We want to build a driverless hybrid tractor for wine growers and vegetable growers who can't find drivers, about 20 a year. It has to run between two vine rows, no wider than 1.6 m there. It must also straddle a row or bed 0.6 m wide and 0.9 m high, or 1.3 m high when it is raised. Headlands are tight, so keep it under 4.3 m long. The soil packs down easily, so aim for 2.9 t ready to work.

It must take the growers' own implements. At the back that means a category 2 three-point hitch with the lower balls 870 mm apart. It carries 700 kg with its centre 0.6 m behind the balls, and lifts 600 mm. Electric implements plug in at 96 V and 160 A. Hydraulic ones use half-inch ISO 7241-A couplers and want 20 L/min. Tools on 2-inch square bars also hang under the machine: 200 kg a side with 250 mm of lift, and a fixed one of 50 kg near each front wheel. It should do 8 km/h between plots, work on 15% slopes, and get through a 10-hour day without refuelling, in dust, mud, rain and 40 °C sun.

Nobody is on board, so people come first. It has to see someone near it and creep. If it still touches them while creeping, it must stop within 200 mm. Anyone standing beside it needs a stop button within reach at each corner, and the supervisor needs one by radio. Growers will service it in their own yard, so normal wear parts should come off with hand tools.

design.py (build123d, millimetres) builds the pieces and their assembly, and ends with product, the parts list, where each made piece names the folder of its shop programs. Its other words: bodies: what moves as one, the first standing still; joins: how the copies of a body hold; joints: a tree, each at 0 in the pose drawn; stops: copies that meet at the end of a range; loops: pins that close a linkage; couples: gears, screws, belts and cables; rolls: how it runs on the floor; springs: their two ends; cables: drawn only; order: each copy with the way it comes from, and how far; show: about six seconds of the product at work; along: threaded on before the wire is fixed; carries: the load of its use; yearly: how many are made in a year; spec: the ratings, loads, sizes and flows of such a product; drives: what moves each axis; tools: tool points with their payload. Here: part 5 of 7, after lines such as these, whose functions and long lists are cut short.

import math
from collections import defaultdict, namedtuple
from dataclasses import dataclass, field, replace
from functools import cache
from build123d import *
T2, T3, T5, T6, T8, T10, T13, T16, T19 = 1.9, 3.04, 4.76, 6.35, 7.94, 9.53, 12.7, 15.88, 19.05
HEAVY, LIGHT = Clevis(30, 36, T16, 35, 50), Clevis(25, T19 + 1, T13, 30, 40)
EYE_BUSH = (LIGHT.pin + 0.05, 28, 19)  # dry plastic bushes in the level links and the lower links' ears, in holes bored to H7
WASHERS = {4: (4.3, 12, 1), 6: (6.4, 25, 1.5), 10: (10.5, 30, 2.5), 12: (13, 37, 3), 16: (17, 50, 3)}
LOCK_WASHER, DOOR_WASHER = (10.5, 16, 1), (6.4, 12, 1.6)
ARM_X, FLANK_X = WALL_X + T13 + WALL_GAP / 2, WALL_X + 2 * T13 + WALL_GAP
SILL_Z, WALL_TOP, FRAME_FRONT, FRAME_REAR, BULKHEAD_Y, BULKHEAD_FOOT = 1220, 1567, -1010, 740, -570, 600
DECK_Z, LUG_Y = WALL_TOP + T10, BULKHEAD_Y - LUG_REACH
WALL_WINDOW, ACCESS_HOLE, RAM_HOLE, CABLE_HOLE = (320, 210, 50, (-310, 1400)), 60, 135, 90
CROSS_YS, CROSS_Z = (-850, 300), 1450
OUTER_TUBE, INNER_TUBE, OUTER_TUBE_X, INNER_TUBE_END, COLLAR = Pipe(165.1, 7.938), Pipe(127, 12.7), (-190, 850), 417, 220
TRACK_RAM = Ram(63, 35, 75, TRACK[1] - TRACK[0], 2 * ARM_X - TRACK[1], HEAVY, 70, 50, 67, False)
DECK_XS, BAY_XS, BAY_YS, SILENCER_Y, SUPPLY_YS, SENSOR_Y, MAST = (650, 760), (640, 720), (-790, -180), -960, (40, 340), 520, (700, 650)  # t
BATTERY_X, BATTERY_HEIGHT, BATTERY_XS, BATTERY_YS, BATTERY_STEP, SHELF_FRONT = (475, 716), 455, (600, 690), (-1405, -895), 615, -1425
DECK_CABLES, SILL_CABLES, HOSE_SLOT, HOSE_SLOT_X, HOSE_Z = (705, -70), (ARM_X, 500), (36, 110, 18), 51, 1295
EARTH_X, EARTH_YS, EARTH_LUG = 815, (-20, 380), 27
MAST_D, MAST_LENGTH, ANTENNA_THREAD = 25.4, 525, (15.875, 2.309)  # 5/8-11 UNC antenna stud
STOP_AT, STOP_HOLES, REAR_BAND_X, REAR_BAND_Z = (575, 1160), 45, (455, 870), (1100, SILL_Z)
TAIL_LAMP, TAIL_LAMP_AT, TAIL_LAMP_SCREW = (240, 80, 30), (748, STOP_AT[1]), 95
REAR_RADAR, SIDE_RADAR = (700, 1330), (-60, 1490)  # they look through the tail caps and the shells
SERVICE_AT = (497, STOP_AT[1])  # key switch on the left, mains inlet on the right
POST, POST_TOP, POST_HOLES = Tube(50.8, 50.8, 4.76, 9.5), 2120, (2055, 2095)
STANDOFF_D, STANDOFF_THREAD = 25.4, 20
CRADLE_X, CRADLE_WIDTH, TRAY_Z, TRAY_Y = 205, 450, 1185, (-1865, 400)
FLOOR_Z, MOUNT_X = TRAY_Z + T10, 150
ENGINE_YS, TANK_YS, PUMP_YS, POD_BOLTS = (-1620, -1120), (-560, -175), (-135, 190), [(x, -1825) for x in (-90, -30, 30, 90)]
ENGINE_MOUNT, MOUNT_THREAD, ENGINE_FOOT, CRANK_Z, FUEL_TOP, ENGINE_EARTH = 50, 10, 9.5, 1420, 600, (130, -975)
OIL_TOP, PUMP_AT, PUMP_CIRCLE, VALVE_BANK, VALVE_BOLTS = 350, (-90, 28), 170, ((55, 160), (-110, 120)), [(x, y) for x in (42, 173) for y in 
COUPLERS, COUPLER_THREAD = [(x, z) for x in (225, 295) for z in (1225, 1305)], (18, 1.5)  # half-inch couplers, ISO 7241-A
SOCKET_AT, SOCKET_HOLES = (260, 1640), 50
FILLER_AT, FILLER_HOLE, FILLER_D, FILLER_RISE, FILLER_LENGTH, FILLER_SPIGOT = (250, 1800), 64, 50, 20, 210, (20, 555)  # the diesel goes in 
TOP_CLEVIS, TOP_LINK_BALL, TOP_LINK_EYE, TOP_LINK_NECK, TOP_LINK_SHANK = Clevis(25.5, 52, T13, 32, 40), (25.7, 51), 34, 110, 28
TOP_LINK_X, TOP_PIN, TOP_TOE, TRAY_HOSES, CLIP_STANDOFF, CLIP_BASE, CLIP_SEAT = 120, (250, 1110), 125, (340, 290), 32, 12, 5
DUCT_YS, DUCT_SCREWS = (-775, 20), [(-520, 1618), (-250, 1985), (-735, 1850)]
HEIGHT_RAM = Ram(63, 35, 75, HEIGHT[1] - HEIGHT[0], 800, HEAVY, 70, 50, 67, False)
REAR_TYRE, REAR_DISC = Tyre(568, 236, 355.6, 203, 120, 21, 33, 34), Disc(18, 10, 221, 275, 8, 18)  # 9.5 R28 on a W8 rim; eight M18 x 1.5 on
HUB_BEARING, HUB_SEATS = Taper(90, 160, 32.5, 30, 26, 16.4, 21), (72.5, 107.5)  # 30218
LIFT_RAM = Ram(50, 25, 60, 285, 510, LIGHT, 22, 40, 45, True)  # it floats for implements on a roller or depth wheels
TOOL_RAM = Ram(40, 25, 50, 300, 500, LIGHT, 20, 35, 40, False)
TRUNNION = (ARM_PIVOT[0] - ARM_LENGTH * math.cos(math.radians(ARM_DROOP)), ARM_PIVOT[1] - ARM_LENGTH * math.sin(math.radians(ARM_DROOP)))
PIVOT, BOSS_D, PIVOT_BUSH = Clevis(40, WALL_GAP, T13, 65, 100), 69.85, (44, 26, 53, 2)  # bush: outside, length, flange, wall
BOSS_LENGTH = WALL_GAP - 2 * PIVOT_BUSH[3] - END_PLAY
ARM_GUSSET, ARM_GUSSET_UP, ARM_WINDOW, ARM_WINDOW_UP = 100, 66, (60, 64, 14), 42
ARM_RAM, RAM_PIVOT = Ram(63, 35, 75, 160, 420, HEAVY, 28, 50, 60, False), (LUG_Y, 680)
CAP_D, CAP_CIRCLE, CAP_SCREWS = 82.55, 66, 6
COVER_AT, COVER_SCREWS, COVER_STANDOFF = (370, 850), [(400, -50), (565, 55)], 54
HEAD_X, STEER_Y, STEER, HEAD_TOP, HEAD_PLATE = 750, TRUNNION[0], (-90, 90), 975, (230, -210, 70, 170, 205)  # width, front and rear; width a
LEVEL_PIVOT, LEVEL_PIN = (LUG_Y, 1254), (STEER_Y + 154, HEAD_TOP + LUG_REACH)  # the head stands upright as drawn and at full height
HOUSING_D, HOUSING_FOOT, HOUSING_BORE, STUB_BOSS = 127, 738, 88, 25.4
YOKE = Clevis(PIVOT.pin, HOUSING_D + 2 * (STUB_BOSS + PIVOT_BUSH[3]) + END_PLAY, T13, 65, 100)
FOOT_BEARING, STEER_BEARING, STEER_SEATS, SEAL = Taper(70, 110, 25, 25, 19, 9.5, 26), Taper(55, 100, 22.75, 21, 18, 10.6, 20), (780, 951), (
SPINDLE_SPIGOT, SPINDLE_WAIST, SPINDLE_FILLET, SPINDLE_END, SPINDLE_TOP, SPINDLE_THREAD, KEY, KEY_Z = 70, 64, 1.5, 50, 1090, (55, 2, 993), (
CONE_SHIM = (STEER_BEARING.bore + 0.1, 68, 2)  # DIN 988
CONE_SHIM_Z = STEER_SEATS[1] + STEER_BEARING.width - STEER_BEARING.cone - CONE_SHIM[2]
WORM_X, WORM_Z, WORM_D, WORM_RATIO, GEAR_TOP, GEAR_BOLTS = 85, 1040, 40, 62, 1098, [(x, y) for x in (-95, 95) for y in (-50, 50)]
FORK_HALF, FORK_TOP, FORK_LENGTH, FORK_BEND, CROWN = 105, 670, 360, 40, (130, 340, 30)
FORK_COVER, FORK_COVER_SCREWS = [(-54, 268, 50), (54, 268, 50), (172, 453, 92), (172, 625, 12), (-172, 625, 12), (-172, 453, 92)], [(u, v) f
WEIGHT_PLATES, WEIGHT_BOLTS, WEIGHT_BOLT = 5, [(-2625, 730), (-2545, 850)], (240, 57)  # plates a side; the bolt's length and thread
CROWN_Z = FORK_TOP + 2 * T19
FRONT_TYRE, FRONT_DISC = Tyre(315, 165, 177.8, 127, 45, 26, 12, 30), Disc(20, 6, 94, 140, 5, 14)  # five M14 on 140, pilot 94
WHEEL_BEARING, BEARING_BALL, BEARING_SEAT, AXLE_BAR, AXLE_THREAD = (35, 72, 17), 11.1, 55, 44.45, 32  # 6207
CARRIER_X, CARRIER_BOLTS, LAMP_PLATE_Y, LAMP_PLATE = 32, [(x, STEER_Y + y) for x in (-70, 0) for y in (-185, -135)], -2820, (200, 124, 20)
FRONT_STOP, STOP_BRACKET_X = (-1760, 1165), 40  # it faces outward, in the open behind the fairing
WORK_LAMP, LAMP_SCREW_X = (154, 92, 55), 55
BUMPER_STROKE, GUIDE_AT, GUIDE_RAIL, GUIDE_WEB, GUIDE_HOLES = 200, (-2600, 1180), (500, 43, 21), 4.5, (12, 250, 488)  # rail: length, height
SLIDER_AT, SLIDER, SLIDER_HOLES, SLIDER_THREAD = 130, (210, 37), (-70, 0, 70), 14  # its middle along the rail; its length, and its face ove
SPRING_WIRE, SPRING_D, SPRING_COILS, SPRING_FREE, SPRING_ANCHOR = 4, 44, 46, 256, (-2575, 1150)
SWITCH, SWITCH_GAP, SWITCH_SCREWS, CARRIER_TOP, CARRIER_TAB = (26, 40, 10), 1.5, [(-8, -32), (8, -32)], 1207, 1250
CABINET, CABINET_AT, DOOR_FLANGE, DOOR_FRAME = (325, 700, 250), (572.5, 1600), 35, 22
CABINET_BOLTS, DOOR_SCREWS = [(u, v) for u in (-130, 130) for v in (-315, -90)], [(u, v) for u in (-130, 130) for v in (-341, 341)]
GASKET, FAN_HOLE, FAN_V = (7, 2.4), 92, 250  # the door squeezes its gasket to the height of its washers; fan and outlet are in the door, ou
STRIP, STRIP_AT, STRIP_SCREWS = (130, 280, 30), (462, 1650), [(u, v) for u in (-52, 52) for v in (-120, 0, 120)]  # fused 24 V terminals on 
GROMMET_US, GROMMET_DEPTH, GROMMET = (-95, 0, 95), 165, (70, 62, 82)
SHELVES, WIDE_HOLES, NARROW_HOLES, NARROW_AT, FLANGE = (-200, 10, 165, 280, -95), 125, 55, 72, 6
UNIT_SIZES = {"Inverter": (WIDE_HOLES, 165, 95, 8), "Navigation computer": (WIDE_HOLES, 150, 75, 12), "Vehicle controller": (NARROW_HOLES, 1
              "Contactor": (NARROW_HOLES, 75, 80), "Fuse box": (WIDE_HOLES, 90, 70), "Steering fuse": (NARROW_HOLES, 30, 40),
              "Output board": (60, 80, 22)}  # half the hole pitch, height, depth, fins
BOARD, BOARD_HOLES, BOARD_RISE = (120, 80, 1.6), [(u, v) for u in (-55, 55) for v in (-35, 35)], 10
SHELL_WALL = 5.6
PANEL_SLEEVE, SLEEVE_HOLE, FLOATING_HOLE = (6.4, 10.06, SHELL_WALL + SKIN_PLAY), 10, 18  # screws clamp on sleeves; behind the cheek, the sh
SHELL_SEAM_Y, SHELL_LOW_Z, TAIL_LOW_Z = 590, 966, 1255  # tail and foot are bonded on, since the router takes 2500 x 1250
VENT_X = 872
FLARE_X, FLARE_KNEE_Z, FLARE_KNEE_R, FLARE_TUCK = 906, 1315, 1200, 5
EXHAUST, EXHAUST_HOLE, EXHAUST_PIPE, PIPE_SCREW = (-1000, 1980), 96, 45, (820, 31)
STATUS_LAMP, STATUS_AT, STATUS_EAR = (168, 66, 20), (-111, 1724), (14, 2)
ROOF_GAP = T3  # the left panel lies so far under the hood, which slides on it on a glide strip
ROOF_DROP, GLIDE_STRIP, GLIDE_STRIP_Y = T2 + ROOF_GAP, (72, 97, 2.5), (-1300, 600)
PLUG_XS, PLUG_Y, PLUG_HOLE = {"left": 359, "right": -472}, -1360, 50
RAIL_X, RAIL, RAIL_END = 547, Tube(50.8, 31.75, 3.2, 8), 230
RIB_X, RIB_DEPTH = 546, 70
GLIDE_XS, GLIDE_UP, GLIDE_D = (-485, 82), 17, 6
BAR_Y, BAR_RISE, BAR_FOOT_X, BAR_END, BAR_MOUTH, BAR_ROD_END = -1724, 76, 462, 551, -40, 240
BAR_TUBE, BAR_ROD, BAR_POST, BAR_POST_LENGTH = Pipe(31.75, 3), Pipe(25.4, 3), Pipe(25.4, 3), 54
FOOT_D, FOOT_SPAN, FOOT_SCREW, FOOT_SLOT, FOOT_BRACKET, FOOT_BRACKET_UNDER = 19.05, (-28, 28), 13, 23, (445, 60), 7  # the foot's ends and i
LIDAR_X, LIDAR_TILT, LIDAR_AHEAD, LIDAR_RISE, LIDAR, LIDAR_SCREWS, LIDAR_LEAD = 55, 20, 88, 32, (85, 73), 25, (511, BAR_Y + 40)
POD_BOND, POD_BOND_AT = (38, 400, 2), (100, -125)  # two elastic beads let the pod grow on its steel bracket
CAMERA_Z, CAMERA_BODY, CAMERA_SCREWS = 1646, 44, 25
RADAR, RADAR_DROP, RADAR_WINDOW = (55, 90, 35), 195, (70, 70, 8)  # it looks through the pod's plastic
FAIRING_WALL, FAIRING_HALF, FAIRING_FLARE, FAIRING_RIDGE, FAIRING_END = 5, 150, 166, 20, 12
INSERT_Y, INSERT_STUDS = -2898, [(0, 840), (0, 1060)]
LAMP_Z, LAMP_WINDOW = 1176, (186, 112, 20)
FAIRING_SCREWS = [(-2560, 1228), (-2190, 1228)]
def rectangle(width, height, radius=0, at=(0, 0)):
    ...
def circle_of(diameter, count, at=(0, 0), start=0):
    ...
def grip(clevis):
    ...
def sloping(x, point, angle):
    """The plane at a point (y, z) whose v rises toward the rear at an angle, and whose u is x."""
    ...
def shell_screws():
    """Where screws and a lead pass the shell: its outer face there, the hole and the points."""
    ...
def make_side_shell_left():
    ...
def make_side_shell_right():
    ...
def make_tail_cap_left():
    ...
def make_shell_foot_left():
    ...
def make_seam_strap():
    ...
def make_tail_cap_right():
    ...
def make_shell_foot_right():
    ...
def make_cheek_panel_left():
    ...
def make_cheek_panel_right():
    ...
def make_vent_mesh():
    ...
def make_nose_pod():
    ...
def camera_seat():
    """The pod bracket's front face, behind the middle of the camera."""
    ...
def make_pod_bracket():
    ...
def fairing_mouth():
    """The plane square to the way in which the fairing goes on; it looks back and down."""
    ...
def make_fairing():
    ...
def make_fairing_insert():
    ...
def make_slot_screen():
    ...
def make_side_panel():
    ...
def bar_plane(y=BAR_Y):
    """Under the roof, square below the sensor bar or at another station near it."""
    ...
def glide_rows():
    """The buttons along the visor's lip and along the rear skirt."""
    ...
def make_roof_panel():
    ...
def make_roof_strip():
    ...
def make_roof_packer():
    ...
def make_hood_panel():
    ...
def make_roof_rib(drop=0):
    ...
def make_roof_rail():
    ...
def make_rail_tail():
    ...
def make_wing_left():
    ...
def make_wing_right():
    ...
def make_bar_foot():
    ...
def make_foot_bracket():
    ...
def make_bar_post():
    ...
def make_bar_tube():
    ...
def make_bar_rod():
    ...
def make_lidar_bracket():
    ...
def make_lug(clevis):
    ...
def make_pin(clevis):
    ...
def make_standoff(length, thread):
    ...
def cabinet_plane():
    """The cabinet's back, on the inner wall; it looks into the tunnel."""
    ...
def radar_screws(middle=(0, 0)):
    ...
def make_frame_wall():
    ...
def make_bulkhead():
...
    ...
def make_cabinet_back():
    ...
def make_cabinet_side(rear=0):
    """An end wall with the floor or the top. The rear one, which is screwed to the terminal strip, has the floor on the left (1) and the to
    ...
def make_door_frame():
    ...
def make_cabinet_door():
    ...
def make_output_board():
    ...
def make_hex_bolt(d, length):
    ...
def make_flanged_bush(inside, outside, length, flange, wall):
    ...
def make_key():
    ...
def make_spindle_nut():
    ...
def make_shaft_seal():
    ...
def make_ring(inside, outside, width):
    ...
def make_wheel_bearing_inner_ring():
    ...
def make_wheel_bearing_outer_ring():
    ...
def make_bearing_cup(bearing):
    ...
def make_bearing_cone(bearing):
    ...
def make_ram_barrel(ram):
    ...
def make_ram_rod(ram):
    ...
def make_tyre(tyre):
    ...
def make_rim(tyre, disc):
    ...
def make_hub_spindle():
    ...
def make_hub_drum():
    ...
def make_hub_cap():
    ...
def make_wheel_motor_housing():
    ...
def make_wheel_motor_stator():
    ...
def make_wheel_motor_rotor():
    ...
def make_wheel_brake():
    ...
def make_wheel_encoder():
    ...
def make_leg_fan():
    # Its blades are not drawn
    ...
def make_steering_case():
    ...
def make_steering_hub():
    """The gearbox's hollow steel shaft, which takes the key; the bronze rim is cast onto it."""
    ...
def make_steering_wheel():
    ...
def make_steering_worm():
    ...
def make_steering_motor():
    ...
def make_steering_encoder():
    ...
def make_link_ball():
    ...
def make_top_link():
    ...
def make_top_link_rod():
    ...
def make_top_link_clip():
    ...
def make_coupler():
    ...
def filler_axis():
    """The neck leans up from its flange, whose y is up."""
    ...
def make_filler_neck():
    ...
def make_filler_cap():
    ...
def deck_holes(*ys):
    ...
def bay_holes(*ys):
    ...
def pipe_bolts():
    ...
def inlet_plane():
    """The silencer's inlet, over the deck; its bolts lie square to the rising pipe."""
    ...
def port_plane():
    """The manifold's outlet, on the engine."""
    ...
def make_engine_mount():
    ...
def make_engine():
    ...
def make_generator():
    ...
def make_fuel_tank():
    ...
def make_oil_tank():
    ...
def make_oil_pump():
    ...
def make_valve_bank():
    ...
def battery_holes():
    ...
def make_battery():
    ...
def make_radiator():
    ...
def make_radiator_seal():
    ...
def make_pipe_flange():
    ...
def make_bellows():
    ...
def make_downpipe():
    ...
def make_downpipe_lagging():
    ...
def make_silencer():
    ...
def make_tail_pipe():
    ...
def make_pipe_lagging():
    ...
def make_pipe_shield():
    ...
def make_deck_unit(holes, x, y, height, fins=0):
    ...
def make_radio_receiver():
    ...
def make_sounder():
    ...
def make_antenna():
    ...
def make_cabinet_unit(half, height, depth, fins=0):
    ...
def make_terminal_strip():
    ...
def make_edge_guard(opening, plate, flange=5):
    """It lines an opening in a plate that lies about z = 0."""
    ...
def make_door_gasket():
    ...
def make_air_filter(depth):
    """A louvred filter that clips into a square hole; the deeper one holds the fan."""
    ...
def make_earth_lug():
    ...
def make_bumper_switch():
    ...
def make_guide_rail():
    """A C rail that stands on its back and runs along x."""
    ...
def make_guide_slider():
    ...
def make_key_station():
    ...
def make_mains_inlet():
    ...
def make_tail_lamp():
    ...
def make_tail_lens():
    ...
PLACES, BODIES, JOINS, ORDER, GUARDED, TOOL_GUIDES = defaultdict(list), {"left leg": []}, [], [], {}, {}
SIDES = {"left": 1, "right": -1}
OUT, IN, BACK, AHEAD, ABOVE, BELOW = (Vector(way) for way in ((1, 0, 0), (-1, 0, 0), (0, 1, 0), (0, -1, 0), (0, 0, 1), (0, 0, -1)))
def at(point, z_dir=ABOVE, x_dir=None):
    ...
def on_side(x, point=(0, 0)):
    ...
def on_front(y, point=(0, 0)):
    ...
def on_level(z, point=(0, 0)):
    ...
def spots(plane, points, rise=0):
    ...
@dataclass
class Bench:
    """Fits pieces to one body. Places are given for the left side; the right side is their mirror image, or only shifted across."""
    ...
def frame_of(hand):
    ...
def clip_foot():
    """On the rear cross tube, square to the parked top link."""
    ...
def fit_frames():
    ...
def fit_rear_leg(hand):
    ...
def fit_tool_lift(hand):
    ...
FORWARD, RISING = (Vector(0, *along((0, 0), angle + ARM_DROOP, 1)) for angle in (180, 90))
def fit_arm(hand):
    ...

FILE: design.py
def fit_head(hand):
    """Both heads are built alike, but for their lugs and stop buttons."""
    fitted = Bench(f"{hand} head", SIDES[hand])
    handed = fitted.aside()
    head, axis, middle = replace(handed, shift=HEAD_X), Pos(HEAD_X, STEER_Y, 0), Vector(HEAD_X, *TRUNNION)
    top = head.plate("Head top", on_level(HEAD_TOP - T13 / 2, (HEAD_X, 0)))
    housing = head.put("Steering housing", axis, BELOW, weld=top)
    sides = [head.plate("Head side", on_side(HEAD_X + way * (HOUSING_D + T13) / 2), BELOW, weld=[top, housing]) for way in (-1, 1)]
    for way, side in zip((IN, OUT), sides):
        boss = head.put("Trunnion boss", at(middle + way * (HOUSING_D + STUB_BOSS) / 2, way), travel=40, weld=side)
        head.put("Pivot bush", at(middle + way * (HOUSING_D / 2 + STUB_BOSS), way), travel=50, press=boss)
    head.plate("Weight arm", on_side(HEAD_X), AHEAD, 200, weld=[top, housing])
    handed.lugs(LIGHT, (ARM_X, *LEVEL_PIN), OUT, ABOVE, top)
    handed.plate("Stop bracket", on_side(HEAD_X + STOP_BRACKET_X + T10 / 2), ABOVE, weld=top)
    lower, upper = axis * Pos(0, 0, STEER_SEATS[0]) * Rot(180, 0, 0), axis * Pos(0, 0, STEER_SEATS[1])
    head.put("Foot bearing cup", lower, press=housing)
    head.put("Steering bearing cup", upper, press=housing)

    steered = head.on(f"{hand} fork")
    fork, hub = steered.aside(), steered.aside()
    crown = fork.plate("Fork crown", axis * Pos(0, 0, CROWN_Z - T19 / 2))
    spindle = fork.put("Spindle", axis, ABOVE, 40, weld=crown)
    for turn in (0, 180):
        fork.put("Fork leg", axis * Rot(0, 0, turn), BELOW, weld=crown)
    fork.on(head.body).put("Steering seal", axis * Pos(0, 0, HOUSING_FOOT + 2), ABOVE, 370, press=housing)  # it waits on the collar, and a split drift drives it home
    fork.put("Foot bearing cone", lower, ABOVE, 350, press=spindle)
    centre = on_side(HEAD_X, (STEER_Y, FRONT_TYRE.radius))
    wheel = hub.on(f"{hand} front wheel")
    shell = wheel.put("Front hub", centre)
    axle = hub.put("Front axle", centre, travel=200)
    for way in (OUT, IN):
        seat = at(centre.position + way * BEARING_SEAT, way)
        rings = [hub.place("Wheel bearing inner ring", seat), wheel.place("Wheel bearing outer ring", seat)]
        hub.step(rings, way, 90)
        JOINS.extend([[rings[0], axle, "press"], [rings[1], shell, "press"]])
        hub.put("Axle spacer", seat * Pos(0, 0, WHEEL_BEARING[2]), travel=70)
    hub.step([wheel.place("Front rim", centre), wheel.place("Front tyre", centre * Rot(0, 0, -90))], OUT, 220)
    wheel.put("Bolt M14x25", spots(centre, circle_of(FRONT_DISC.circle, FRONT_DISC.bolts), FRONT_DISC.face + FRONT_DISC.thick), travel=120)
    fork.bring(f"{hand} front wheel", hub, AHEAD, 500)
    for way in (OUT, IN):
        fork.put("Bolt M16x40", at(centre.position + way * (FORK_HALF + T19), way), travel=50)
        face = at(Vector(HEAD_X, STEER_Y, 0) + way * (FORK_HALF + T19), way, ABOVE.cross(way))
        fork.put("Fork cover", face * Pos(0, 0, T2 / 2), travel=40)
        fork.put("Button screw M6x16", spots(face, FORK_COVER_SCREWS, T2), travel=30)
    head.bring(f"{hand} fork", fork, BELOW, 380)
    steered.put("Cone shim", axis * Pos(0, 0, CONE_SHIM_Z), travel=150)
    steered.put("Steering bearing cone", upper, travel=150)
    steered.put("Spindle nut", upper * Pos(0, 0, STEER_BEARING.width), travel=130)
    steered.put("Key", axis * at((SPINDLE_END / 2 - KEY[3], 0, KEY_Z), OUT, ABOVE), OUT, 30, press=spindle)
    drive = [head.place(piece, axis) for piece in ("Steering case", "Steering motor", "Steering encoder")]
    head.step([*drive, *(steered.place(piece, axis) for piece in ("Steering hub", "Steering worm wheel")), head.on(f"{hand} worm").place("Steering worm", axis)], ABOVE, 150)
    head.put("Bolt M12x25", [at((HEAD_X + x, STEER_Y + y, HEAD_TOP - T13), BELOW) for x, y in GEAR_BOLTS], travel=40)

    carrier = head.aside()
    foot = carrier.plate("Carrier foot", on_level(HEAD_TOP + T10 / 2, (HEAD_X, 0)))
    plates = [carrier.plate("Carrier plate", on_side(HEAD_X + way * CARRIER_X), ABOVE, weld=foot) for way in (-1, 1)]
    carrier.put("Spring bar", on_side(HEAD_X - CARRIER_FACE, SPRING_ANCHOR), weld=plates)
    for way in (OUT, IN):
        seat = at(Vector(HEAD_X, *GUIDE_AT) + way * CARRIER_FACE, way)
        carrier.step([carrier.place("Guide rail", seat), carrier.on(f"{hand} bumper").place("Guide slider", seat)], way, 30)
        carrier.put("Button screw M8x12", spots(seat, [(s, 0) for s in GUIDE_HOLES], GUIDE_WEB), travel=40)
    switch = on_side(HEAD_X + CARRIER_FACE, SWITCH_AT) * Rot(0, 0, -90)
    carrier.put("Bumper switch", switch, travel=30)
    carrier.put("Cap screw M4x16", spots(switch, SWITCH_SCREWS, SWITCH[2]), travel=30)
    head.bring(f"{hand} carrier", carrier, ABOVE, 150)
    head.put("Bolt M10x20", spots(on_level(HEAD_TOP + T10, (HEAD_X, 0)), CARRIER_BOLTS), travel=40)
    fit_stop(handed, on_side(HEAD_X + STOP_BRACKET_X + T10, FRONT_STOP) * Rot(0, 0, 90))

    fitted.bring(f"{hand} head", handed, AHEAD, 350)
    arm = fitted.on(f"{hand} arm")
    for way in (OUT, IN):
        face = at(middle + way * grip(YOKE) / 2, way, RISING)
        arm.put("Trunnion pin", face, travel=50)
        arm.put("Button screw M5x20", spots(face, circle_of(CAP_CIRCLE, CAP_SCREWS), T13), travel=30)
    fitted.pin(LIGHT, (ARM_X, *LEVEL_PIN), IN)

    ballast, half = replace(fitted, shift=HEAD_X), (WEIGHT_PLATES + 0.5) * T19
    for way in (OUT, IN):
        for k in range(1, WEIGHT_PLATES + 1):
            ballast.plate("Front weight", on_side(HEAD_X + way.X * k * T19), way, 150)
    ballast.put("Weight bolt", [at((HEAD_X - half, *point), IN) for point in WEIGHT_BOLTS], travel=WEIGHT_BOLT[0] + 10)
    ballast.put("Lock nut M16", [at((HEAD_X + half, *point), OUT) for point in WEIGHT_BOLTS], travel=45)


def fit_stop(bench, seat, pieces=("Stop box", "Stop button")):
    bench.step([bench.place(piece, seat) for piece in pieces], Plane(seat).z_dir, 60)
    bench.put("Cap screw M6x12", spots(seat, [(0, -STOP_HOLES), (0, STOP_HOLES)], FLANGE), travel=60)


def bolt_down(bench, piece, seat, holes, travel):
    bench.put(piece, seat, travel=travel)
    bench.put("Bolt M8x16", spots(seat, holes, FLANGE), travel=30)


def fit_cooling(bench, deck):
    duct, (inner, outer) = bench.aside(), DUCT_X
    back = duct.plate("Duct back", on_side(outer - T2 / 2))
    wall = duct.plate("Duct wall", on_side((inner + outer) / 2), IN, weld=back)
    duct.plate("Duct face", on_side(inner + T2 / 2), IN, weld=wall)
    bench.bring("duct", duct, ABOVE, 550)
    bench.put("Button screw M6x8", [at((outer - T2, *point), IN) for point in DUCT_SCREWS], travel=150)
    bench.step([bench.place(piece, deck) for piece in ("Radiator", "Radiator seal")], [IN * 8, ABOVE * 600], None)
    bench.put("Bolt M8x16", spots(deck, bay_holes(*BAY_YS), FLANGE), travel=30)


def fit_downpipe(bench, deck):
    pipe, seats = bench.aside(), (Pos(CRADLE_X, 0, 0) * port_plane().location, deck * inlet_plane().location)
    bellows = pipe.put("Exhaust bellows", seats[0])
    tube = pipe.put("Downpipe", Pos(), OUT, weld=bellows)
    for seat, end in zip(seats, (bellows, tube)):
        pipe.put("Pipe flange", seat * Pos(0, 0, T8 / 2), -Plane(seat).z_dir, 30, weld=end)
    lagging = pipe.place("Downpipe lagging", Pos())
    pipe.steps.append({"put": [lagging], "in_place": "wound"})
    JOINS.append([lagging, tube, "tie"])
    bench.bring("downpipe", pipe, ABOVE, 500)
    for seat in seats:
        bench.put("Bolt M8x20", spots(seat, pipe_bolts(), T8), travel=30)

def fit_power():
    left, tray, deck = Bench("frame"), on_level(FLOOR_Z, (CRADLE_X, 0)), on_level(DECK_Z)
    def lock(places):
        left.put("Lock washer", places, travel=30)
        left.put("Bolt M10x20", [place * Pos(0, 0, LOCK_WASHER[2]) for place in places], travel=30)
    left.put("Engine mount", spots(tray, tray_holes(ENGINE_YS)), travel=100)
    lock([spot * Rot(180, 0, 0) for spot in spots(tray, tray_holes(ENGINE_YS), -T10)])
    left.step([left.place(piece, Pos(CRADLE_X, 0, 0)) for piece in ("Engine", "Generator")], ABOVE, 500)
    lock(spots(tray, tray_holes(ENGINE_YS), ENGINE_MOUNT + ENGINE_FOOT))
    bolt_down(left, "Fuel tank", tray, tray_holes(TANK_YS), 600)
    bolt_down(left, "Oil tank", tray, tray_holes(PUMP_YS), 600)
    bolt_down(left, "Oil pump", tray * Pos(*PUMP_AT, OIL_TOP), circle_of(PUMP_CIRCLE, 4, start=45), 400)
    bolt_down(left, "Valve bank", tray * Pos(0, 0, OIL_TOP), VALVE_BOLTS, 300)
    fit_cooling(left, deck)
    units = [("left", "Silencer", deck_holes(SILENCER_Y), 0), ("left", "Auxiliary supply", deck_holes(*SUPPLY_YS), 0), ("left", "Inertial unit", deck_holes(SENSOR_Y), 0),
                 ("right", "Battery", battery_holes(), 0), ("right", "Battery", battery_holes(), BATTERY_STEP), ("right", "Sounder", bay_holes(BAY_YS[1]), 0),
                 ("right", "Charger", deck_holes(*SUPPLY_YS), 0), ("right", "Radio receiver", deck_holes(SENSOR_Y), 0)]
    for hand, piece, holes, back in units:
        seat = deck if hand == "left" else Pos(0, holes[0][1] + holes[-1][1] + back, DECK_Z) * Rot(0, 0, 180)
        bolt_down(Bench(frame_of(hand), SIDES[hand], shift=None if hand == "left" else 0), piece, seat, holes, 600)
    fit_downpipe(left, deck)
    for hand in SIDES:
        bench = Bench(frame_of(hand), SIDES[hand])
        for seat in (at((REAR_RADAR[0], FRAME_REAR + T6, REAR_RADAR[1]), BACK, IN), on_side(FLANK_X, SIDE_RADAR)):
            bench.put("Safety radar", seat, travel=60)
            bench.put("Cap screw M6x12", spots(seat, radar_screws(), FLANGE), travel=60)
        lamp = at((TAIL_LAMP_AT[0], FRAME_REAR + T6, TAIL_LAMP_AT[1]), BACK, IN)
        bench.step([bench.place(piece, lamp) for piece in ("Tail lamp", "Tail lamp lens")], BACK, 60)
        bench.put("Button screw M6x16", [spot * Rot(180, 0, 0) for spot in spots(lamp, tail_lamp_screws(), -T6)], travel=30)
        bench.put("Antenna", on_level(DECK_Z + MAST_LENGTH, MAST), travel=40)
        fit_stop(bench, at((STOP_AT[0], FRAME_REAR + T6, STOP_AT[1]), BACK, IN))
        fit_stop(bench, at((SERVICE_AT[0], FRAME_REAR + T6, SERVICE_AT[1]), BACK, IN), ["Key station" if hand == "left" else "Mains inlet"])
        studs = [at((EARTH_X, y, DECK_Z), ABOVE, IN) for y in EARTH_YS[hand == "left":]] + [tray * Pos(*ENGINE_EARTH) * Rot(0, 0, 180)] * (hand == "left")
        bench.put("Earth lug", studs, travel=30)
        bench.put("Bolt M8x12", [stud * Pos(0, 0, 1) for stud in studs], travel=30)


TOP_SEAT = on_side(TOP_LINK_X, TOP_PIN) * Rot(0, 0, TOP_PARKED)


def fit_hitch():
    left, plate = Bench("frame"), Plane((0, HITCH_FACE, 0), IN, BACK)
    left.put("Coupler", spots(plate, [(-x, z) for x, z in COUPLERS]), travel=60)
    socket, filler = spots(plate, [(-x, z) for x, z in (SOCKET_AT, FILLER_AT)])
    left.put("Implement socket", socket * Rot(0, 0, 90))
    neck = filler * filler_axis()
    left.step([left.place("Filler neck", filler), left.place("Filler cap", neck * Pos(0, 0, FILLER_LENGTH))], Plane(neck).z_dir, 100)
    left.put("Cap screw M6x16", [spot for seat in (socket, filler) for spot in spots(seat, [(-SOCKET_HOLES, 0), (SOCKET_HOLES, 0)], FLANGE)], travel=70)
    clip = clip_foot() * Pos(0, 0, CLIP_STANDOFF)
    left.put("Top link clip", clip, travel=60)
    left.put("Button screw M8x16", clip * Pos(0, 0, CLIP_SEAT), travel=70)
    left.step([left.on("top link").place("Top link", TOP_SEAT), left.on("top link rod").place("Top link rod", TOP_SEAT)], Plane(clip).z_dir, 200)
    left.pin(TOP_CLEVIS, (TOP_LINK_X, *TOP_PIN), OUT, bolt_path=[IN * 140])  # its bolt goes in through the other clevis


CABINET_UNITS = {"left": [("Inverter", 0, 0), ("Navigation computer", 1, 0), ("Vehicle controller", 2, -NARROW_AT), ("Safety controller", 2, NARROW_AT), ("Output board", 3, 0), ("Steering fuse", 4, 0)],
                 "right": [("Inverter", 0, 0), ("Inverter", 1, 0), ("Contactor", 2, -NARROW_AT), ("Contactor", 2, NARROW_AT), ("Fuse box", 3, 0), ("Steering fuse", 4, 0)]}
STRIP_Y = CABINET_AT[0] + CABINET[0] / 2 - T2 - STRIP[2]


def fit_cabinet(hand):
    frame = Bench(frame_of(hand), SIDES[hand])
    box, seat, depth = frame.aside(), cabinet_plane().location, CABINET[2]
    back = box.plate("Cabinet back", seat * Pos(0, 0, T6 / 2))
    inside, rim = seat * Pos(0, 0, T6), seat * Pos(0, 0, depth + T6)
    upright = replace(box, shift=0)
    walls = [f"Cabinet rear {hand}", "Cabinet side"][::SIDES[hand]]
    sides = [upright.put(wall, (Pos() if hand == "left" else Pos(0, 2 * CABINET_AT[0], 0) * Rot(0, 0, 180)) * inside * Rot(0, 0, turn), weld=back) for wall, turn in zip(walls, (0, 180))]
    JOINS.append([*sides, "weld"])
    surround = box.plate("Door frame", seat * Pos(0, 0, depth + T6 / 2), weld=sides)
    box.put("Door gasket", rim, travel=20, glue=surround)
    box.put("Door washer", spots(rim, DOOR_SCREWS), travel=20, glue=surround)
    for way, side in zip((BELOW, ABOVE), sides):
        box.put("Grommet", [at((inside * Pos(u, way.Z * (CABINET[1] / 2 - T2), GROMMET_DEPTH)).position, way) for u in GROMMET_US], travel=20, snap=side)
    for piece, shelf, middle in CABINET_UNITS[hand]:
        place = inside * Pos(middle, SHELVES[shelf], 0)
        if piece == "Output board":
            box.put("Board standoff", spots(place, BOARD_HOLES), travel=280)
            box.put(piece, place * Pos(0, 0, BOARD_RISE), travel=280)
            box.put("Cap screw M3x6", spots(place, BOARD_HOLES, BOARD_RISE + BOARD[2]), travel=280)
        else:
            box.put(piece, place, travel=280)
            box.put("Cap screw M6x12", spots(inside, shelf_holes(shelf, middle, UNIT_SIZES[piece][0]), FLANGE), travel=280)
    frame.bring(f"{hand} cabinet", box, BACK, 400)
    frame.put("Bolt M10x20", spots(inside, CABINET_BOLTS), travel=280)
    terminals = on_front(STRIP_Y + STRIP[2], STRIP_AT)
    frame.put("Terminal strip", terminals, [IN * 28, AHEAD * 28, IN * 200])
    frame.put("Button screw M6x10", [spot * Rot(180, 0, 0) for spot in spots(terminals, STRIP_SCREWS, -T2)], travel=30)
    door, leaf = rim * Pos(0, 0, DOOR_WASHER[2]), frame.aside()
    sheet = leaf.put("Cabinet door", door)
    for way, air in ((-1, "Filter fan"), (1, "Outlet filter")):
        leaf.put(air, door * Pos(0, way * FAN_V, T2), travel=60, snap=sheet)
    frame.bring(f"{hand} door", leaf, IN, 50)
    frame.put("Button screw M6x10", spots(door, DOOR_SCREWS, T2), travel=30)


def radar_seat():
    return Pos(CRADLE_X, 0, 0) * camera_seat().location * Pos(0, -RADAR_DROP, -T6) * Rot(0, 180, 0)


def fit_pod():
    frame = Bench("frame")
    pod, centre = frame.aside(), Pos(CRADLE_X, 0, 0)
    shell = pod.put("Nose pod", centre)
    seat = centre * camera_seat().location
    beads = pod.put("Pod bond", spots(seat, [(way * POD_BOND_AT[0], POD_BOND_AT[1]) for way in (-1, 1)]), BACK, 550, glue=shell)
    pod.put("Pod bracket", centre, BACK, 550, glue=beads)
    pod.step([pod.place("Camera", seat), pod.place("Camera lens", seat)], camera_seat().z_dir, 120)
    pod.put("Cap screw M4x8", spots(seat, [corner[:2] for corner in rectangle(2 * CAMERA_SCREWS, 2 * CAMERA_SCREWS)], 4), travel=60)
    pod.put("Safety radar", radar_seat(), travel=60)
    pod.put("Cap screw M6x12", spots(radar_seat(), radar_screws(), FLANGE), travel=60)
    frame.bring("pod", pod, AHEAD, 600)
    frame.put("Bolt M6x16", [at((CRADLE_X + x, y, TRAY_Z), BELOW) for x, y in POD_BOLTS], travel=30)


def lidar_seat():
    axis = bar_plane().offset(BAR_RISE).origin
    return sloping(LIDAR_X, (axis.Y, axis.Z), LIDAR_TILT).location * Pos(0, -LIDAR_AHEAD, LIDAR_RISE)


def fit_roof():
    """Panels, ribs, rails and the feet's brackets are welded; the printed corners are bonded on."""
    bar, centre_rib = bar_plane().location, CRADLE_X - CRADLE_WIDTH / 2
    post_foot = {hand: BAR_RISE - pipe.d / 2 - BAR_POST_LENGTH for hand, pipe in (("left", BAR_TUBE), ("right", BAR_ROD))}
    for hand, level in (("left", -ROOF_GAP), ("right", T2)):
        frame = Bench(frame_of(hand), SIDES[hand])
        roof = frame.aside()
        straight = replace(roof, shift=0)
        top = panel = straight.put("Roof panel" if hand == "left" else "Hood panel", Pos())
        xs = [RIB_X, centre_rib] if hand == "left" else [RIB_X]
        ribs = [roof.plate(piece, on_side(x + T6 / 2), BELOW, 200, weld=top) for piece, x in zip(("Roof rib", "Centre rib"), xs)]
        if hand == "left":
            panel = straight.put("Roof strip", Pos(), ABOVE, 300, weld=[ribs[0], straight.put("Roof packer", Pos(), ABOVE, 300, weld=top)])
        straight.put("Roof rail", Pos(SIDES[hand] * RAIL_X, 0, 0), ABOVE, weld=panel)
        bracket = roof.plate("Foot bracket", bar * Pos(0, 0, -FOOT_BRACKET_UNDER - T10 / 2), -bar_plane().z_dir, weld=ribs[0])
        roof.put("Bar foot", bar * Pos(BAR_FOOT_X, 0, post_foot[hand] + FOOT_SPAN[0]), weld=bracket)
        straight.put("Roof plug", bar_plane(PLUG_Y).location * Pos(PLUG_XS[hand], 0, level), travel=20, snap=top)
        straight.put("Rail tail", Pos(SIDES[hand] * RAIL_X, 0, 0), ABOVE + BACK, glue=panel)
        straight.put(f"Wing {hand}", Pos(), AHEAD + ABOVE / 4, glue=ribs[0])
        if hand == "right":
            for plane, up in glide_rows():
                straight.put("Roof glide", spots(plane, [(x, up) for x in GLIDE_XS], level), travel=20, snap=top)
            straight.put("Glide strip", Pos(), BELOW, 150, glue=top)
        else:
            straight.put("Roof grommet", bar_plane(LIDAR_LEAD[1]).location * Pos(LIDAR_LEAD[0], 0, level - T2 / 2), travel=20, snap=top)
        frame.bring(f"{hand} roof", roof, ABOVE, 550)
        for x in xs:
            for y in CROSS_YS:
                frame.put("Bolt M6x16", [at((x, y, z), IN) for z in POST_HOLES], [IN * 45, BACK * (sum(CROSS_YS) / 2 - y), BELOW * 1700])

    left, right = Bench("frame").aside(), Bench("right frame").aside()
    def post(bench, hand, **joins):
        return bench.put("Bar post", bar * Pos(SIDES[hand] * BAR_FOOT_X, 0, post_foot[hand]) * Rot(0, 0, -90), -bar_plane().z_dir, **joins)
    axis = (bar * Pos(0, 0, BAR_RISE)).position
    tube = left.put("Bar tube", at(axis + OUT * BAR_MOUTH, OUT))  # open at its end, where the rod comes through at narrow tracks
    post(left, "left", weld=tube)
    left.put("Lidar bracket", lidar_seat() * Pos(0, LIDAR_AHEAD, -LIDAR_RISE), IN, 200, weld=tube)
    seat = lidar_seat()
    left.step([left.place("Lidar", seat), left.place("Lidar window", seat)], Plane(seat).z_dir, 50)
    left.put("Cap screw M4x8", spots(seat * Rot(180, 0, 0), circle_of(2 * LIDAR_SCREWS, 4, start=45), T3), travel=30)
    rod = right.put("Bar rod", at(axis + IN * BAR_END, OUT))
    post(right, "right", weld=rod)
    right.put("Rod plug", at(axis + IN * BAR_END, IN), travel=30, press=rod)
    left.bring("bar rod", right, IN, 320)
    Bench("frame").bring("sensor bar", left, bar_plane().z_dir, 80)
    for hand, level in post_foot.items():
        Bench(frame_of(hand), SIDES[hand]).put("Button screw M6x16", bar * Pos(BAR_FOOT_X, -BAR_POST.d / 2, level + FOOT_SCREW) * Rot(90, 0, 0), travel=30)


def fit_shell(hand):
    frame = Bench(frame_of(hand), SIDES[hand])
    shell, out = frame.aside(), OUT * SIDES[hand]
    straight = replace(shell, shift=0)
    body = straight.put(f"Side shell {hand}", Pos())
    cap = straight.put(f"Tail cap {hand}", Pos(), BACK, glue=body)
    straight.put(f"Shell foot {hand}", Pos(), [-out * 20, BELOW * 100], glue=body)
    shell.put("Seam strap", Pos(0, SHELL_SEAM_Y, 0), IN + BELOW, 300, glue=[body, cap])
    straight.put(f"Rear lamp {hand}", Pos(), BACK, glue=cap)
    vent, flare, stay, lamp, _ = shell_screws()
    shell.put("Panel sleeve", spots(stay[0], stay[2], -PANEL_SLEEVE[2]), travel=150, press=body)
    straight.put(f"Cheek panel {hand}", Pos(), out, 250, glue=body)
    seat = lamp[0].location * Pos(*STATUS_AT, T2)
    lenses = [shell.place(f"Status lens {colour}", seat * Pos(0, row * (STATUS_LAMP[1] / 3 - 1), 0)) for colour, row in (("red", -1), ("clear", 0), ("blue", 1))]
    shell.step([shell.place("Status lamp", seat), *lenses], lamp[0].z_dir, 100)
    shell.put("Button screw M4x16", spots(lamp[0], lamp[2], T2 + STATUS_EAR[1]), travel=30)
    shell.washered("Lock nut M4", [spot * Rot(180, 0, 0) for spot in spots(lamp[0], lamp[2], -SHELL_WALL)], 15)
    frame.bring(f"{hand} shell", shell, OUT, 400)
    frame.plate("Vent mesh", on_side(VENT_X + T2 / 2))
    frame.put("Button screw M6x16", spots(vent[0], vent[2], T2), travel=60)
    frame.washered("Button screw M6x16", spots(flare[0], flare[2]))
    frame.put("Button screw M6x16", spots(stay[0], stay[2], T2), travel=100)
    if hand == "left":
        frame.step([frame.place(piece, on_side(0, EXHAUST)) for piece in ("Tail pipe", "Pipe lagging", "Pipe shield")], OUT, 130)
        frame.put("Bolt M6x10", at((PIPE_SCREW[0], EXHAUST[0] - EXHAUST_PIPE / 2 - 10, EXHAUST[1]), AHEAD), [AHEAD * 20, IN * 900, BELOW * 1900])


def spring_ends(hand):
    x, run = SIDES[hand] * HEAD_X, (Vector(0, *REAR_BAR) - Vector(0, *SPRING_ANCHOR)).normalized()
    return Vector(x, *SPRING_ANCHOR) + run * STANDOFF_D / 2, Vector(x, *REAR_BAR) - run * STANDOFF_D / 2


def fit_fairing(hand):
    bumper, head = Bench(f"{hand} bumper", SIDES[hand]), Bench(f"{hand} head", SIDES[hand], shift=HEAD_X)
    carriage, cheek_x = bumper.aside(), CARRIER_FACE + SLIDER[1]
    plate = carriage.plate("Lamp plate", on_front(LAMP_PLATE_Y - T5 / 2, (HEAD_X, LAMP_Z)))
    cheeks = carriage.plate("Bumper cheek", [on_side(HEAD_X + way * (cheek_x + T5 / 2)) for way in (-1, 1)], BACK, weld=plate)
    carriage.put("Fairing bar", [on_side(HEAD_X - FAIRING_BAR_X, point) for point in FAIRING_SCREWS], travel=320, weld=cheeks)
    lamp = on_front(LAMP_PLATE_Y - T5, (HEAD_X, LAMP_Z))
    carriage.step([carriage.place("Work lamp", lamp), carriage.place("Work lamp lens", lamp)], AHEAD, 50)
    carriage.put("Button screw M6x16", [at((HEAD_X + way * LAMP_SCREW_X, LAMP_PLATE_Y, LAMP_Z), BACK) for way in (-1, 1)], travel=30)
    bumper.bring(f"{hand} carriage", carriage, ABOVE, 130)
    for way in (OUT, IN):
        bumper.put("Button screw M8x16", [at(Vector(HEAD_X, *point) + way * (cheek_x + T5), way) for point in slider_holes()], travel=30)
    low, high = spring_ends("left")
    head.put("Bumper spring", at(low, high - low), [(high - low).cross(OUT).normalized() * 150, AHEAD * 200])
    nose, insert = bumper.aside(), bumper.aside()
    moulding = replace(nose, shift=HEAD_X).put("Fairing", Pos(HEAD_X, 0, 0))
    face = on_front(INSERT_Y, (HEAD_X, 0))
    sheet = insert.plate("Fairing insert", face * Pos(0, 0, T2 / 2))
    insert.put("Clinch stud", [spot * Rot(180, 0, 0) for spot in spots(face, INSERT_STUDS, T2)], AHEAD, 30, press=sheet)
    nose.bring(f"{hand} insert", insert, AHEAD, 70)
    behind = FAIRING_WALL + WASHERS[4][2]
    nose.put("Washer M4", spots(face, INSERT_STUDS, -behind), BACK, 900)
    nose.plate("Slot screen", face * Pos(0, 0, -behind - T2 / 2), BACK, 900)
    nose.put("Lock nut M4", [spot * Rot(180, 0, 0) for spot in spots(face, INSERT_STUDS, -behind - T2)], travel=30)
    bumper.plate("Side panel", on_side(HEAD_X + FAIRING_BAR_X - T2 / 2))
    bumper.bring(f"{hand} fairing", nose, -fairing_mouth().z_dir, 650)
    for way in (OUT, IN):
        seats = [at(Vector(HEAD_X, *point) + way * FAIRING_HALF, way) for point in FAIRING_SCREWS]
        bumper.put("Panel sleeve", [seat * Pos(0, 0, -PANEL_SLEEVE[2]) for seat in seats], travel=30, press=moulding)
        bumper.washered("Button screw M6x16", seats)


fit_frames()
for hand in SIDES:
    LIFT_DRAWN = fit_rear_leg(hand)
    fit_tool_lift(hand)
    ARM_DRAWN = fit_arm(hand)
    fit_head(hand)
fit_power()
for hand in SIDES:
    fit_cabinet(hand)
fit_hitch()
fit_pod()
fit_roof()
for hand in SIDES:
    fit_shell(hand)
    fit_fairing(hand)


def copies(name, piece):
    return [place * piece for place in PLACES[name]]


if __name__ == "__main__":
    assembly = Compound(children=[
        *copies("Frame wall", make_frame_wall()),  # Frame wall
        *copies("Bulkhead", make_bulkhead()),  # Bulkhead
        *copies("Sill", make_sill()),  # Sill
        *copies("Deck", make_deck()),  # Deck
        *copies("Battery shelf", make_battery_shelf()),  # Battery shelf
        *copies("Shelf gusset", make_shelf_gusset()),  # Shelf gusset
        *copies("Rear plate", make_rear_plate()),  # Rear plate
        *copies("Column", make_column()),  # Column
        *copies("Column gusset", make_column_gusset()),  # Column gusset
        *copies("Outer tube", make_outer_tube()),  # Outer tube
        *copies("Inner tube", make_inner_tube()),  # Inner tube
        *copies("Tube end", make_tube_end()),  # Tube end
        *copies("Roof post", make_roof_post()),  # Roof post
        *copies("Vent frame", make_vent_frame()),  # Vent frame
        *copies("Duct back", make_duct_back()),  # Duct back
        *copies("Duct wall", make_duct_wall()),  # Duct wall
        *copies("Duct face", make_duct_face()),  # Duct face
        *copies("Downpipe", make_downpipe()),  # Downpipe
        *copies("Pipe flange", make_pipe_flange()),  # Pipe flange
        *copies("Cheek stay", make_cheek_stay()),  # Cheek stay
        *copies("Antenna mast", make_antenna_mast()),  # Antenna mast
        *copies("Cradle beam", make_cradle_beam()),  # Cradle beam
        *copies("Tray", make_tray()),  # Tray
        *copies("Hitch plate", make_hitch_plate()),  # Hitch plate
        *copies("Leg", make_leg()),  # Leg
        *copies("Sole", make_sole()),  # Sole
        *copies("Hub plate", make_hub_plate()),  # Hub plate
        *copies("Motor guard", make_motor_guard()),  # Motor guard
        *copies("Link plate", make_link_plate()),  # Link plate
        *copies("Motor cover", make_motor_cover()),  # Motor cover
        *copies("Lift cheek", make_lift_cheek()),  # Lift cheek
        *copies("Lower link", make_lower_link()),  # Lower link
        *copies("Link lug", make_link_lug()),  # Link lug
        *copies("Link brace", make_link_brace()),  # Link brace
        *copies("Link flange", make_link_flange()),  # Link flange
        *copies("Hitch bar", make_hitch_bar()),  # Hitch bar
        *copies("Leg top", make_leg_top()),  # Leg top
        *copies("Tool guide", make_tool_guide()),  # Tool guide
        *copies("Tool post", make_tool_post()),  # Tool post
        *copies("Tool foot", make_tool_foot()),  # Tool foot
        *copies("Tool socket", make_tool_socket()),  # Tool socket
        *copies("Arm sleeve", make_arm_sleeve()),  # Arm sleeve
        *copies("Root cheek", make_root_cheek()),  # Root cheek
        *copies("Sleeve collar", make_sleeve_collar()),  # Sleeve collar
        *copies("Inner arm", make_inner_arm()),  # Inner arm
        *copies("Arm shim", make_arm_shim()),  # Arm shim
        *copies("Tool holder", make_tool_holder()),  # Tool holder
        *copies("Holder flange", make_holder_flange()),  # Holder flange
        *copies("Arm end", make_arm_end()),  # Arm end
        *copies("Fork cheek", make_fork_cheek()),  # Fork cheek
        *copies("Fork tube", make_fork_tube()),  # Fork tube
        *copies("Fork tie", make_fork_tie()),  # Fork tie
        *copies("Level eye", make_level_eye()),  # Level eye
        *copies("Level tube", make_level_tube()),  # Level tube
        *copies("Steering housing", make_steering_housing()),  # Steering housing
        *copies("Head side", make_head_side()),  # Head side
        *copies("Head top", make_head_top()),  # Head top
        *copies("Weight arm", make_weight_arm()),  # Weight arm
        *copies("Front weight", make_front_weight()),  # Front weight
        *copies("Fork leg", make_fork_leg()),  # Fork leg
        *copies("Fork cover", make_fork_cover()),  # Fork cover
        *copies("Fork crown", make_fork_crown()),  # Fork crown
        *copies("Front hub", make_front_hub()),  # Front hub
        *copies("Carrier foot", make_carrier_foot()),  # Carrier foot
        *copies("Carrier plate", make_carrier_plate()),  # Carrier plate
        *copies("Spring bar", make_spring_bar()),  # Spring bar
        *copies("Bumper cheek", make_bumper_cheek()),  # Bumper cheek
        *copies("Stop bracket", make_stop_bracket()),  # Stop bracket
        *copies("Lamp plate", make_lamp_plate()),  # Lamp plate
        *copies("Pod bracket", make_pod_bracket()),  # Pod bracket
        *copies("Arm gusset", make_arm_gusset()),  # Arm gusset
        *copies("Top link lug", make_top_link_lug()),  # Top link lug
        *copies("Pivot boss", make_boss(BOSS_LENGTH)),  # Pivot boss
        *copies("Trunnion boss", make_boss(STUB_BOSS)),  # Trunnion boss
        *copies("Lug 30", make_lug(HEAVY)),  # Lug 30
        *copies("Lug 25", make_lug(LIGHT)),  # Lug 25
        *copies("Outer collar", make_collar(OUTER_TUBE)),  # Outer collar
        *copies("Inner collar", make_collar(INNER_TUBE)),  # Inner collar
        *copies("Shell standoff", make_standoff(FLARE_X - PANEL_SLEEVE[2] - FLANK_X, 6)),  # Shell standoff
        *copies("Cover standoff", make_standoff(COVER_STANDOFF, 8)),  # Cover standoff
        *copies("Clip standoff", make_standoff(CLIP_STANDOFF, 8)),  # Clip standoff
        *copies("Spindle", make_spindle()),  # Spindle
        *copies("Level rod", make_level_rod()),  # Level rod
        *copies("Front axle", make_front_axle()),  # Front axle
        *copies("Axle spacer", make_axle_spacer()),  # Axle spacer
        *copies("Fairing bar", make_fairing_bar()),  # Fairing bar
        *copies("Bumper spring", make_bumper_spring()),  # Bumper spring
        *copies("Pin 40", make_pin(PIVOT)),  # Pin 40
        *copies("Pin 30", make_pin(HEAVY)),  # Pin 30
        *copies("Pin 25", make_pin(LIGHT)),  # Pin 25
        *copies("Top link pin", make_pin(TOP_CLEVIS)),  # Top link pin
        *copies("Trunnion pin", make_trunnion_pin()),  # Trunnion pin
        *copies("Slide bush", make_slide_bush()),  # Slide bush
        *copies("Slide piston", make_slide_piston()),  # Slide piston
        *copies("Leg pad", make_leg_pad()),  # Leg pad
        *copies("Tool pad", make_tool_pad()),  # Tool pad
        *copies("Cabinet back", make_cabinet_back()),  # Cabinet back
        *copies("Cabinet side", make_cabinet_side()),  # Cabinet side
        *copies("Cabinet rear left", make_cabinet_side(1)),  # Cabinet rear left
        *copies("Cabinet rear right", make_cabinet_side(-1)),  # Cabinet rear right
        *copies("Door frame", make_door_frame()),  # Door frame
        *copies("Cabinet door", make_cabinet_door()),  # Cabinet door
        *copies("Side shell left", make_side_shell_left()),  # Side shell left
        *copies("Side shell right", make_side_shell_right()),  # Side shell right
        *copies("Tail cap left", make_tail_cap_left()),  # Tail cap left
        *copies("Tail cap right", make_tail_cap_right()),  # Tail cap right
        *copies("Nose pod", make_nose_pod()),  # Nose pod
        *copies("Shell foot left", make_shell_foot_left()),  # Shell foot left
        *copies("Shell foot right", make_shell_foot_right()),  # Shell foot right
        *copies("Seam strap", make_seam_strap()),  # Seam strap
        *copies("Fairing", make_fairing()),  # Fairing
        *copies("Roof panel", make_roof_panel()),  # Roof panel
        *copies("Roof strip", make_roof_strip()),  # Roof strip
        *copies("Roof packer", make_roof_packer()),  # Roof packer
        *copies("Hood panel", make_hood_panel()),  # Hood panel
        *copies("Roof rib", make_roof_rib()),  # Roof rib
        *copies("Centre rib", make_roof_rib(ROOF_DROP)),  # Centre rib
        *copies("Foot bracket", make_foot_bracket()),  # Foot bracket
        *copies("Cheek panel left", make_cheek_panel_left()),  # Cheek panel left
        *copies("Cheek panel right", make_cheek_panel_right()),  # Cheek panel right
        *copies("Side panel", make_side_panel()),  # Side panel
        *copies("Fairing insert", make_fairing_insert()),  # Fairing insert
        *copies("Arm cover left", make_arm_cover(1)),  # Arm cover left
        *copies("Arm cover right", make_arm_cover(-1)),  # Arm cover right
        *copies("Roof rail", make_roof_rail()),  # Roof rail
        *copies("Wing left", make_wing_left()),  # Wing left
        *copies("Wing right", make_wing_right()),  # Wing right

        *copies("Rail tail", make_rail_tail()),  # Rail tail
        *copies("Bar foot", make_bar_foot()),  # Bar foot
        *copies("Bar post", make_bar_post()),  # Bar post
        *copies("Bar tube", make_bar_tube()),  # Bar tube
        *copies("Bar rod", make_bar_rod()),  # Bar rod
        *copies("Lidar bracket", make_lidar_bracket()),  # Lidar bracket
        *copies("Vent mesh", make_vent_mesh()),  # Vent mesh
        *copies("Slot screen", make_slot_screen()),  # Slot screen
        *copies("Output board", make_output_board()),  # Output board
        *copies("Track cylinder barrel", make_ram_barrel(TRACK_RAM)),  # Track cylinder barrel
        *copies("Track cylinder rod", make_ram_rod(TRACK_RAM)),  # Track cylinder rod
        *copies("Height cylinder barrel", make_ram_barrel(HEIGHT_RAM)),  # Height cylinder barrel
        *copies("Height cylinder rod", make_ram_rod(HEIGHT_RAM)),  # Height cylinder rod
        *copies("Arm cylinder barrel", make_ram_barrel(ARM_RAM)),  # Arm cylinder barrel
        *copies("Arm cylinder rod", make_ram_rod(ARM_RAM)),  # Arm cylinder rod
        *copies("Lift cylinder barrel", make_ram_barrel(LIFT_RAM)),  # Lift cylinder barrel
        *copies("Lift cylinder rod", make_ram_rod(LIFT_RAM)),  # Lift cylinder rod
        *copies("Tool cylinder barrel", make_ram_barrel(TOOL_RAM)),  # Tool cylinder barrel
        *copies("Tool cylinder rod", make_ram_rod(TOOL_RAM)),  # Tool cylinder rod
        *copies("Hub spindle", make_hub_spindle()),  # Hub spindle
        *copies("Hub drum", make_hub_drum()),  # Hub drum
        *copies("Hub cap", make_hub_cap()),  # Hub cap
        *copies("Hub bearing cup", make_bearing_cup(HUB_BEARING)),  # Hub bearing cup
        *copies("Hub bearing cone", make_bearing_cone(HUB_BEARING)),  # Hub bearing cone
        *copies("Hub seal", make_ring(120, HUB_BEARING.outer, 13)),  # Hub seal
        *copies("Wheel motor housing", make_wheel_motor_housing()),  # Wheel motor housing
        *copies("Wheel motor stator", make_wheel_motor_stator()),  # Wheel motor stator
        *copies("Wheel motor rotor", make_wheel_motor_rotor()),  # Wheel motor rotor
        *copies("Wheel brake", make_wheel_brake()),  # Wheel brake
        *copies("Wheel encoder", make_wheel_encoder()),  # Wheel encoder
        *copies("Leg fan", make_leg_fan()),  # Leg fan
        *copies("Rear rim", make_rim(REAR_TYRE, REAR_DISC)),  # Rear rim
        *copies("Rear tyre", make_tyre(REAR_TYRE)),  # Rear tyre
        *copies("Front rim", make_rim(FRONT_TYRE, FRONT_DISC)),  # Front rim
        *copies("Front tyre", make_tyre(FRONT_TYRE)),  # Front tyre
        *copies("Wheel bolt", make_hex_bolt(18, 30)),  # Wheel bolt
        *copies("Steering case", make_steering_case()),  # Steering case
        *copies("Steering hub", make_steering_hub()),  # Steering hub
        *copies("Steering worm wheel", make_steering_wheel()),  # Steering worm wheel
        *copies("Steering worm", make_steering_worm()),  # Steering worm
        *copies("Steering motor", make_steering_motor()),  # Steering motor
        *copies("Steering encoder", make_steering_encoder()),  # Steering encoder
        *copies("Steering bearing cup", make_bearing_cup(STEER_BEARING)),  # Steering bearing cup
        *copies("Steering bearing cone", make_bearing_cone(STEER_BEARING)),  # Steering bearing cone
        *copies("Foot bearing cup", make_bearing_cup(FOOT_BEARING)),  # Foot bearing cup
        *copies("Foot bearing cone", make_bearing_cone(FOOT_BEARING)),  # Foot bearing cone
        *copies("Steering seal", make_shaft_seal()),  # Steering seal
        *copies("Spindle nut", make_spindle_nut()),  # Spindle nut
        *copies("Cone shim", make_ring(*CONE_SHIM)),  # Cone shim
        *copies("Key", make_key()),  # Key
        *copies("Wheel bearing inner ring", make_wheel_bearing_inner_ring()),  # Wheel bearing inner ring
        *copies("Wheel bearing outer ring", make_wheel_bearing_outer_ring()),  # Wheel bearing outer ring
        *copies("Pivot bush", make_flanged_bush(PIVOT.pin, *PIVOT_BUSH)),  # Pivot bush
        *copies("Eye bush", make_ring(EYE_BUSH[0], EYE_BUSH[1] + 0.04, EYE_BUSH[2])),  # Eye bush
        *copies("Panel sleeve", make_ring(*PANEL_SLEEVE)),  # Panel sleeve
        *copies("Lock washer", make_ring(*LOCK_WASHER)),  # Lock washer
        *copies("Washer M4", make_ring(*WASHERS[4])),  # Washer M4
        *copies("Washer M6", make_ring(*WASHERS[6])),  # Washer M6
        *copies("Washer M10", make_ring(*WASHERS[10])),  # Washer M10
        *copies("Washer M12", make_ring(*WASHERS[12])),  # Washer M12
        *copies("Washer M16", make_ring(*WASHERS[16])),  # Washer M16
        *copies("Link ball", make_link_ball()),  # Link ball
        *copies("Top link", make_top_link()),  # Top link
        *copies("Top link rod", make_top_link_rod()),  # Top link rod
        *copies("Top link clip", make_top_link_clip()),  # Top link clip
        *copies("Coupler", make_coupler()),  # Coupler
        *copies("Filler neck", make_filler_neck()),  # Filler neck
        *copies("Filler cap", make_filler_cap()),  # Filler cap
        *copies("Engine mount", make_engine_mount()),  # Engine mount
        *copies("Engine", make_engine()),  # Engine
        *copies("Generator", make_generator()),  # Generator
        *copies("Radiator", make_radiator()),  # Radiator
        *copies("Radiator seal", make_radiator_seal()),  # Radiator seal
        *copies("Exhaust bellows", make_bellows()),  # Exhaust bellows
        *copies("Downpipe lagging", make_downpipe_lagging()),  # Downpipe lagging
        *copies("Silencer", make_silencer()),  # Silencer
        *copies("Tail pipe", make_tail_pipe()),  # Tail pipe
        *copies("Pipe lagging", make_pipe_lagging()),  # Pipe lagging
        *copies("Pipe shield", make_pipe_shield()),  # Pipe shield
        *copies("Fuel tank", make_fuel_tank()),  # Fuel tank
        *copies("Oil tank", make_oil_tank()),  # Oil tank
        *copies("Oil pump", make_oil_pump()),  # Oil pump
        *copies("Valve bank", make_valve_bank()),  # Valve bank
        *copies("Battery", make_battery()),  # Battery
        *copies("Charger", make_deck_unit(deck_holes(*SUPPLY_YS), (625, 800), (60, 320), 110, 9)),  # Charger
        *copies("Auxiliary supply", make_deck_unit(deck_holes(*SUPPLY_YS), (625, 800), (60, 320), 190, 9)),  # Auxiliary supply
        *copies("Inertial unit", make_deck_unit(deck_holes(SENSOR_Y), (665, 745), (SENSOR_Y - 40, SENSOR_Y + 40), 45)),  # Inertial unit
        *copies("Radio receiver", make_radio_receiver()),  # Radio receiver
        *copies("Antenna", make_antenna()),  # Antenna
        *copies("Inverter", make_cabinet_unit(*UNIT_SIZES["Inverter"])),  # Inverter
        *copies("Navigation computer", make_cabinet_unit(*UNIT_SIZES["Navigation computer"])),  # Navigation computer
        *copies("Vehicle controller", make_cabinet_unit(*UNIT_SIZES["Vehicle controller"])),  # Vehicle controller
        *copies("Safety controller", make_cabinet_unit(*UNIT_SIZES["Safety controller"])),  # Safety controller
        *copies("Contactor", make_cabinet_unit(*UNIT_SIZES["Contactor"])),  # Contactor
        *copies("Fuse box", make_cabinet_unit(*UNIT_SIZES["Fuse box"])),  # Fuse box
        *copies("Steering fuse", make_cabinet_unit(*UNIT_SIZES["Steering fuse"])),  # Steering fuse
        *copies("Terminal strip", make_terminal_strip()),  # Terminal strip
        *copies("Filter fan", make_air_filter(45)),  # Filter fan
        *copies("Outlet filter", make_air_filter(14)),  # Outlet filter
        *copies("Door gasket", make_door_gasket()),  # Door gasket
        *copies("Key station", make_key_station()),  # Key station
        *copies("Mains inlet", make_mains_inlet()),  # Mains inlet
        *copies("Earth lug", make_earth_lug()),  # Earth lug
        *copies("Bumper switch", make_bumper_switch()),  # Bumper switch
        *copies("Guide rail", make_guide_rail()),  # Guide rail
        *copies("Guide slider", make_guide_slider()),  # Guide slider
        *copies("Safety radar", make_cabinet_unit(*RADAR)),  # Safety radar
        *copies("Sounder", make_sounder()),  # Sounder
        *copies("Tail lamp", make_tail_lamp()),  # Tail lamp
        *copies("Tail lamp lens", make_tail_lens()),  # Tail lamp lens
        *copies("Slot guard", make_edge_guard(HOSE_SLOT, T13)),  # Slot guard
        *copies("Hole guard", make_edge_guard((CABLE_HOLE, CABLE_HOLE, CABLE_HOLE / 2), T10)),  # Hole guard
        *copies("Arm guard", make_edge_guard(ARM_WINDOW, T16)),  # Arm guard
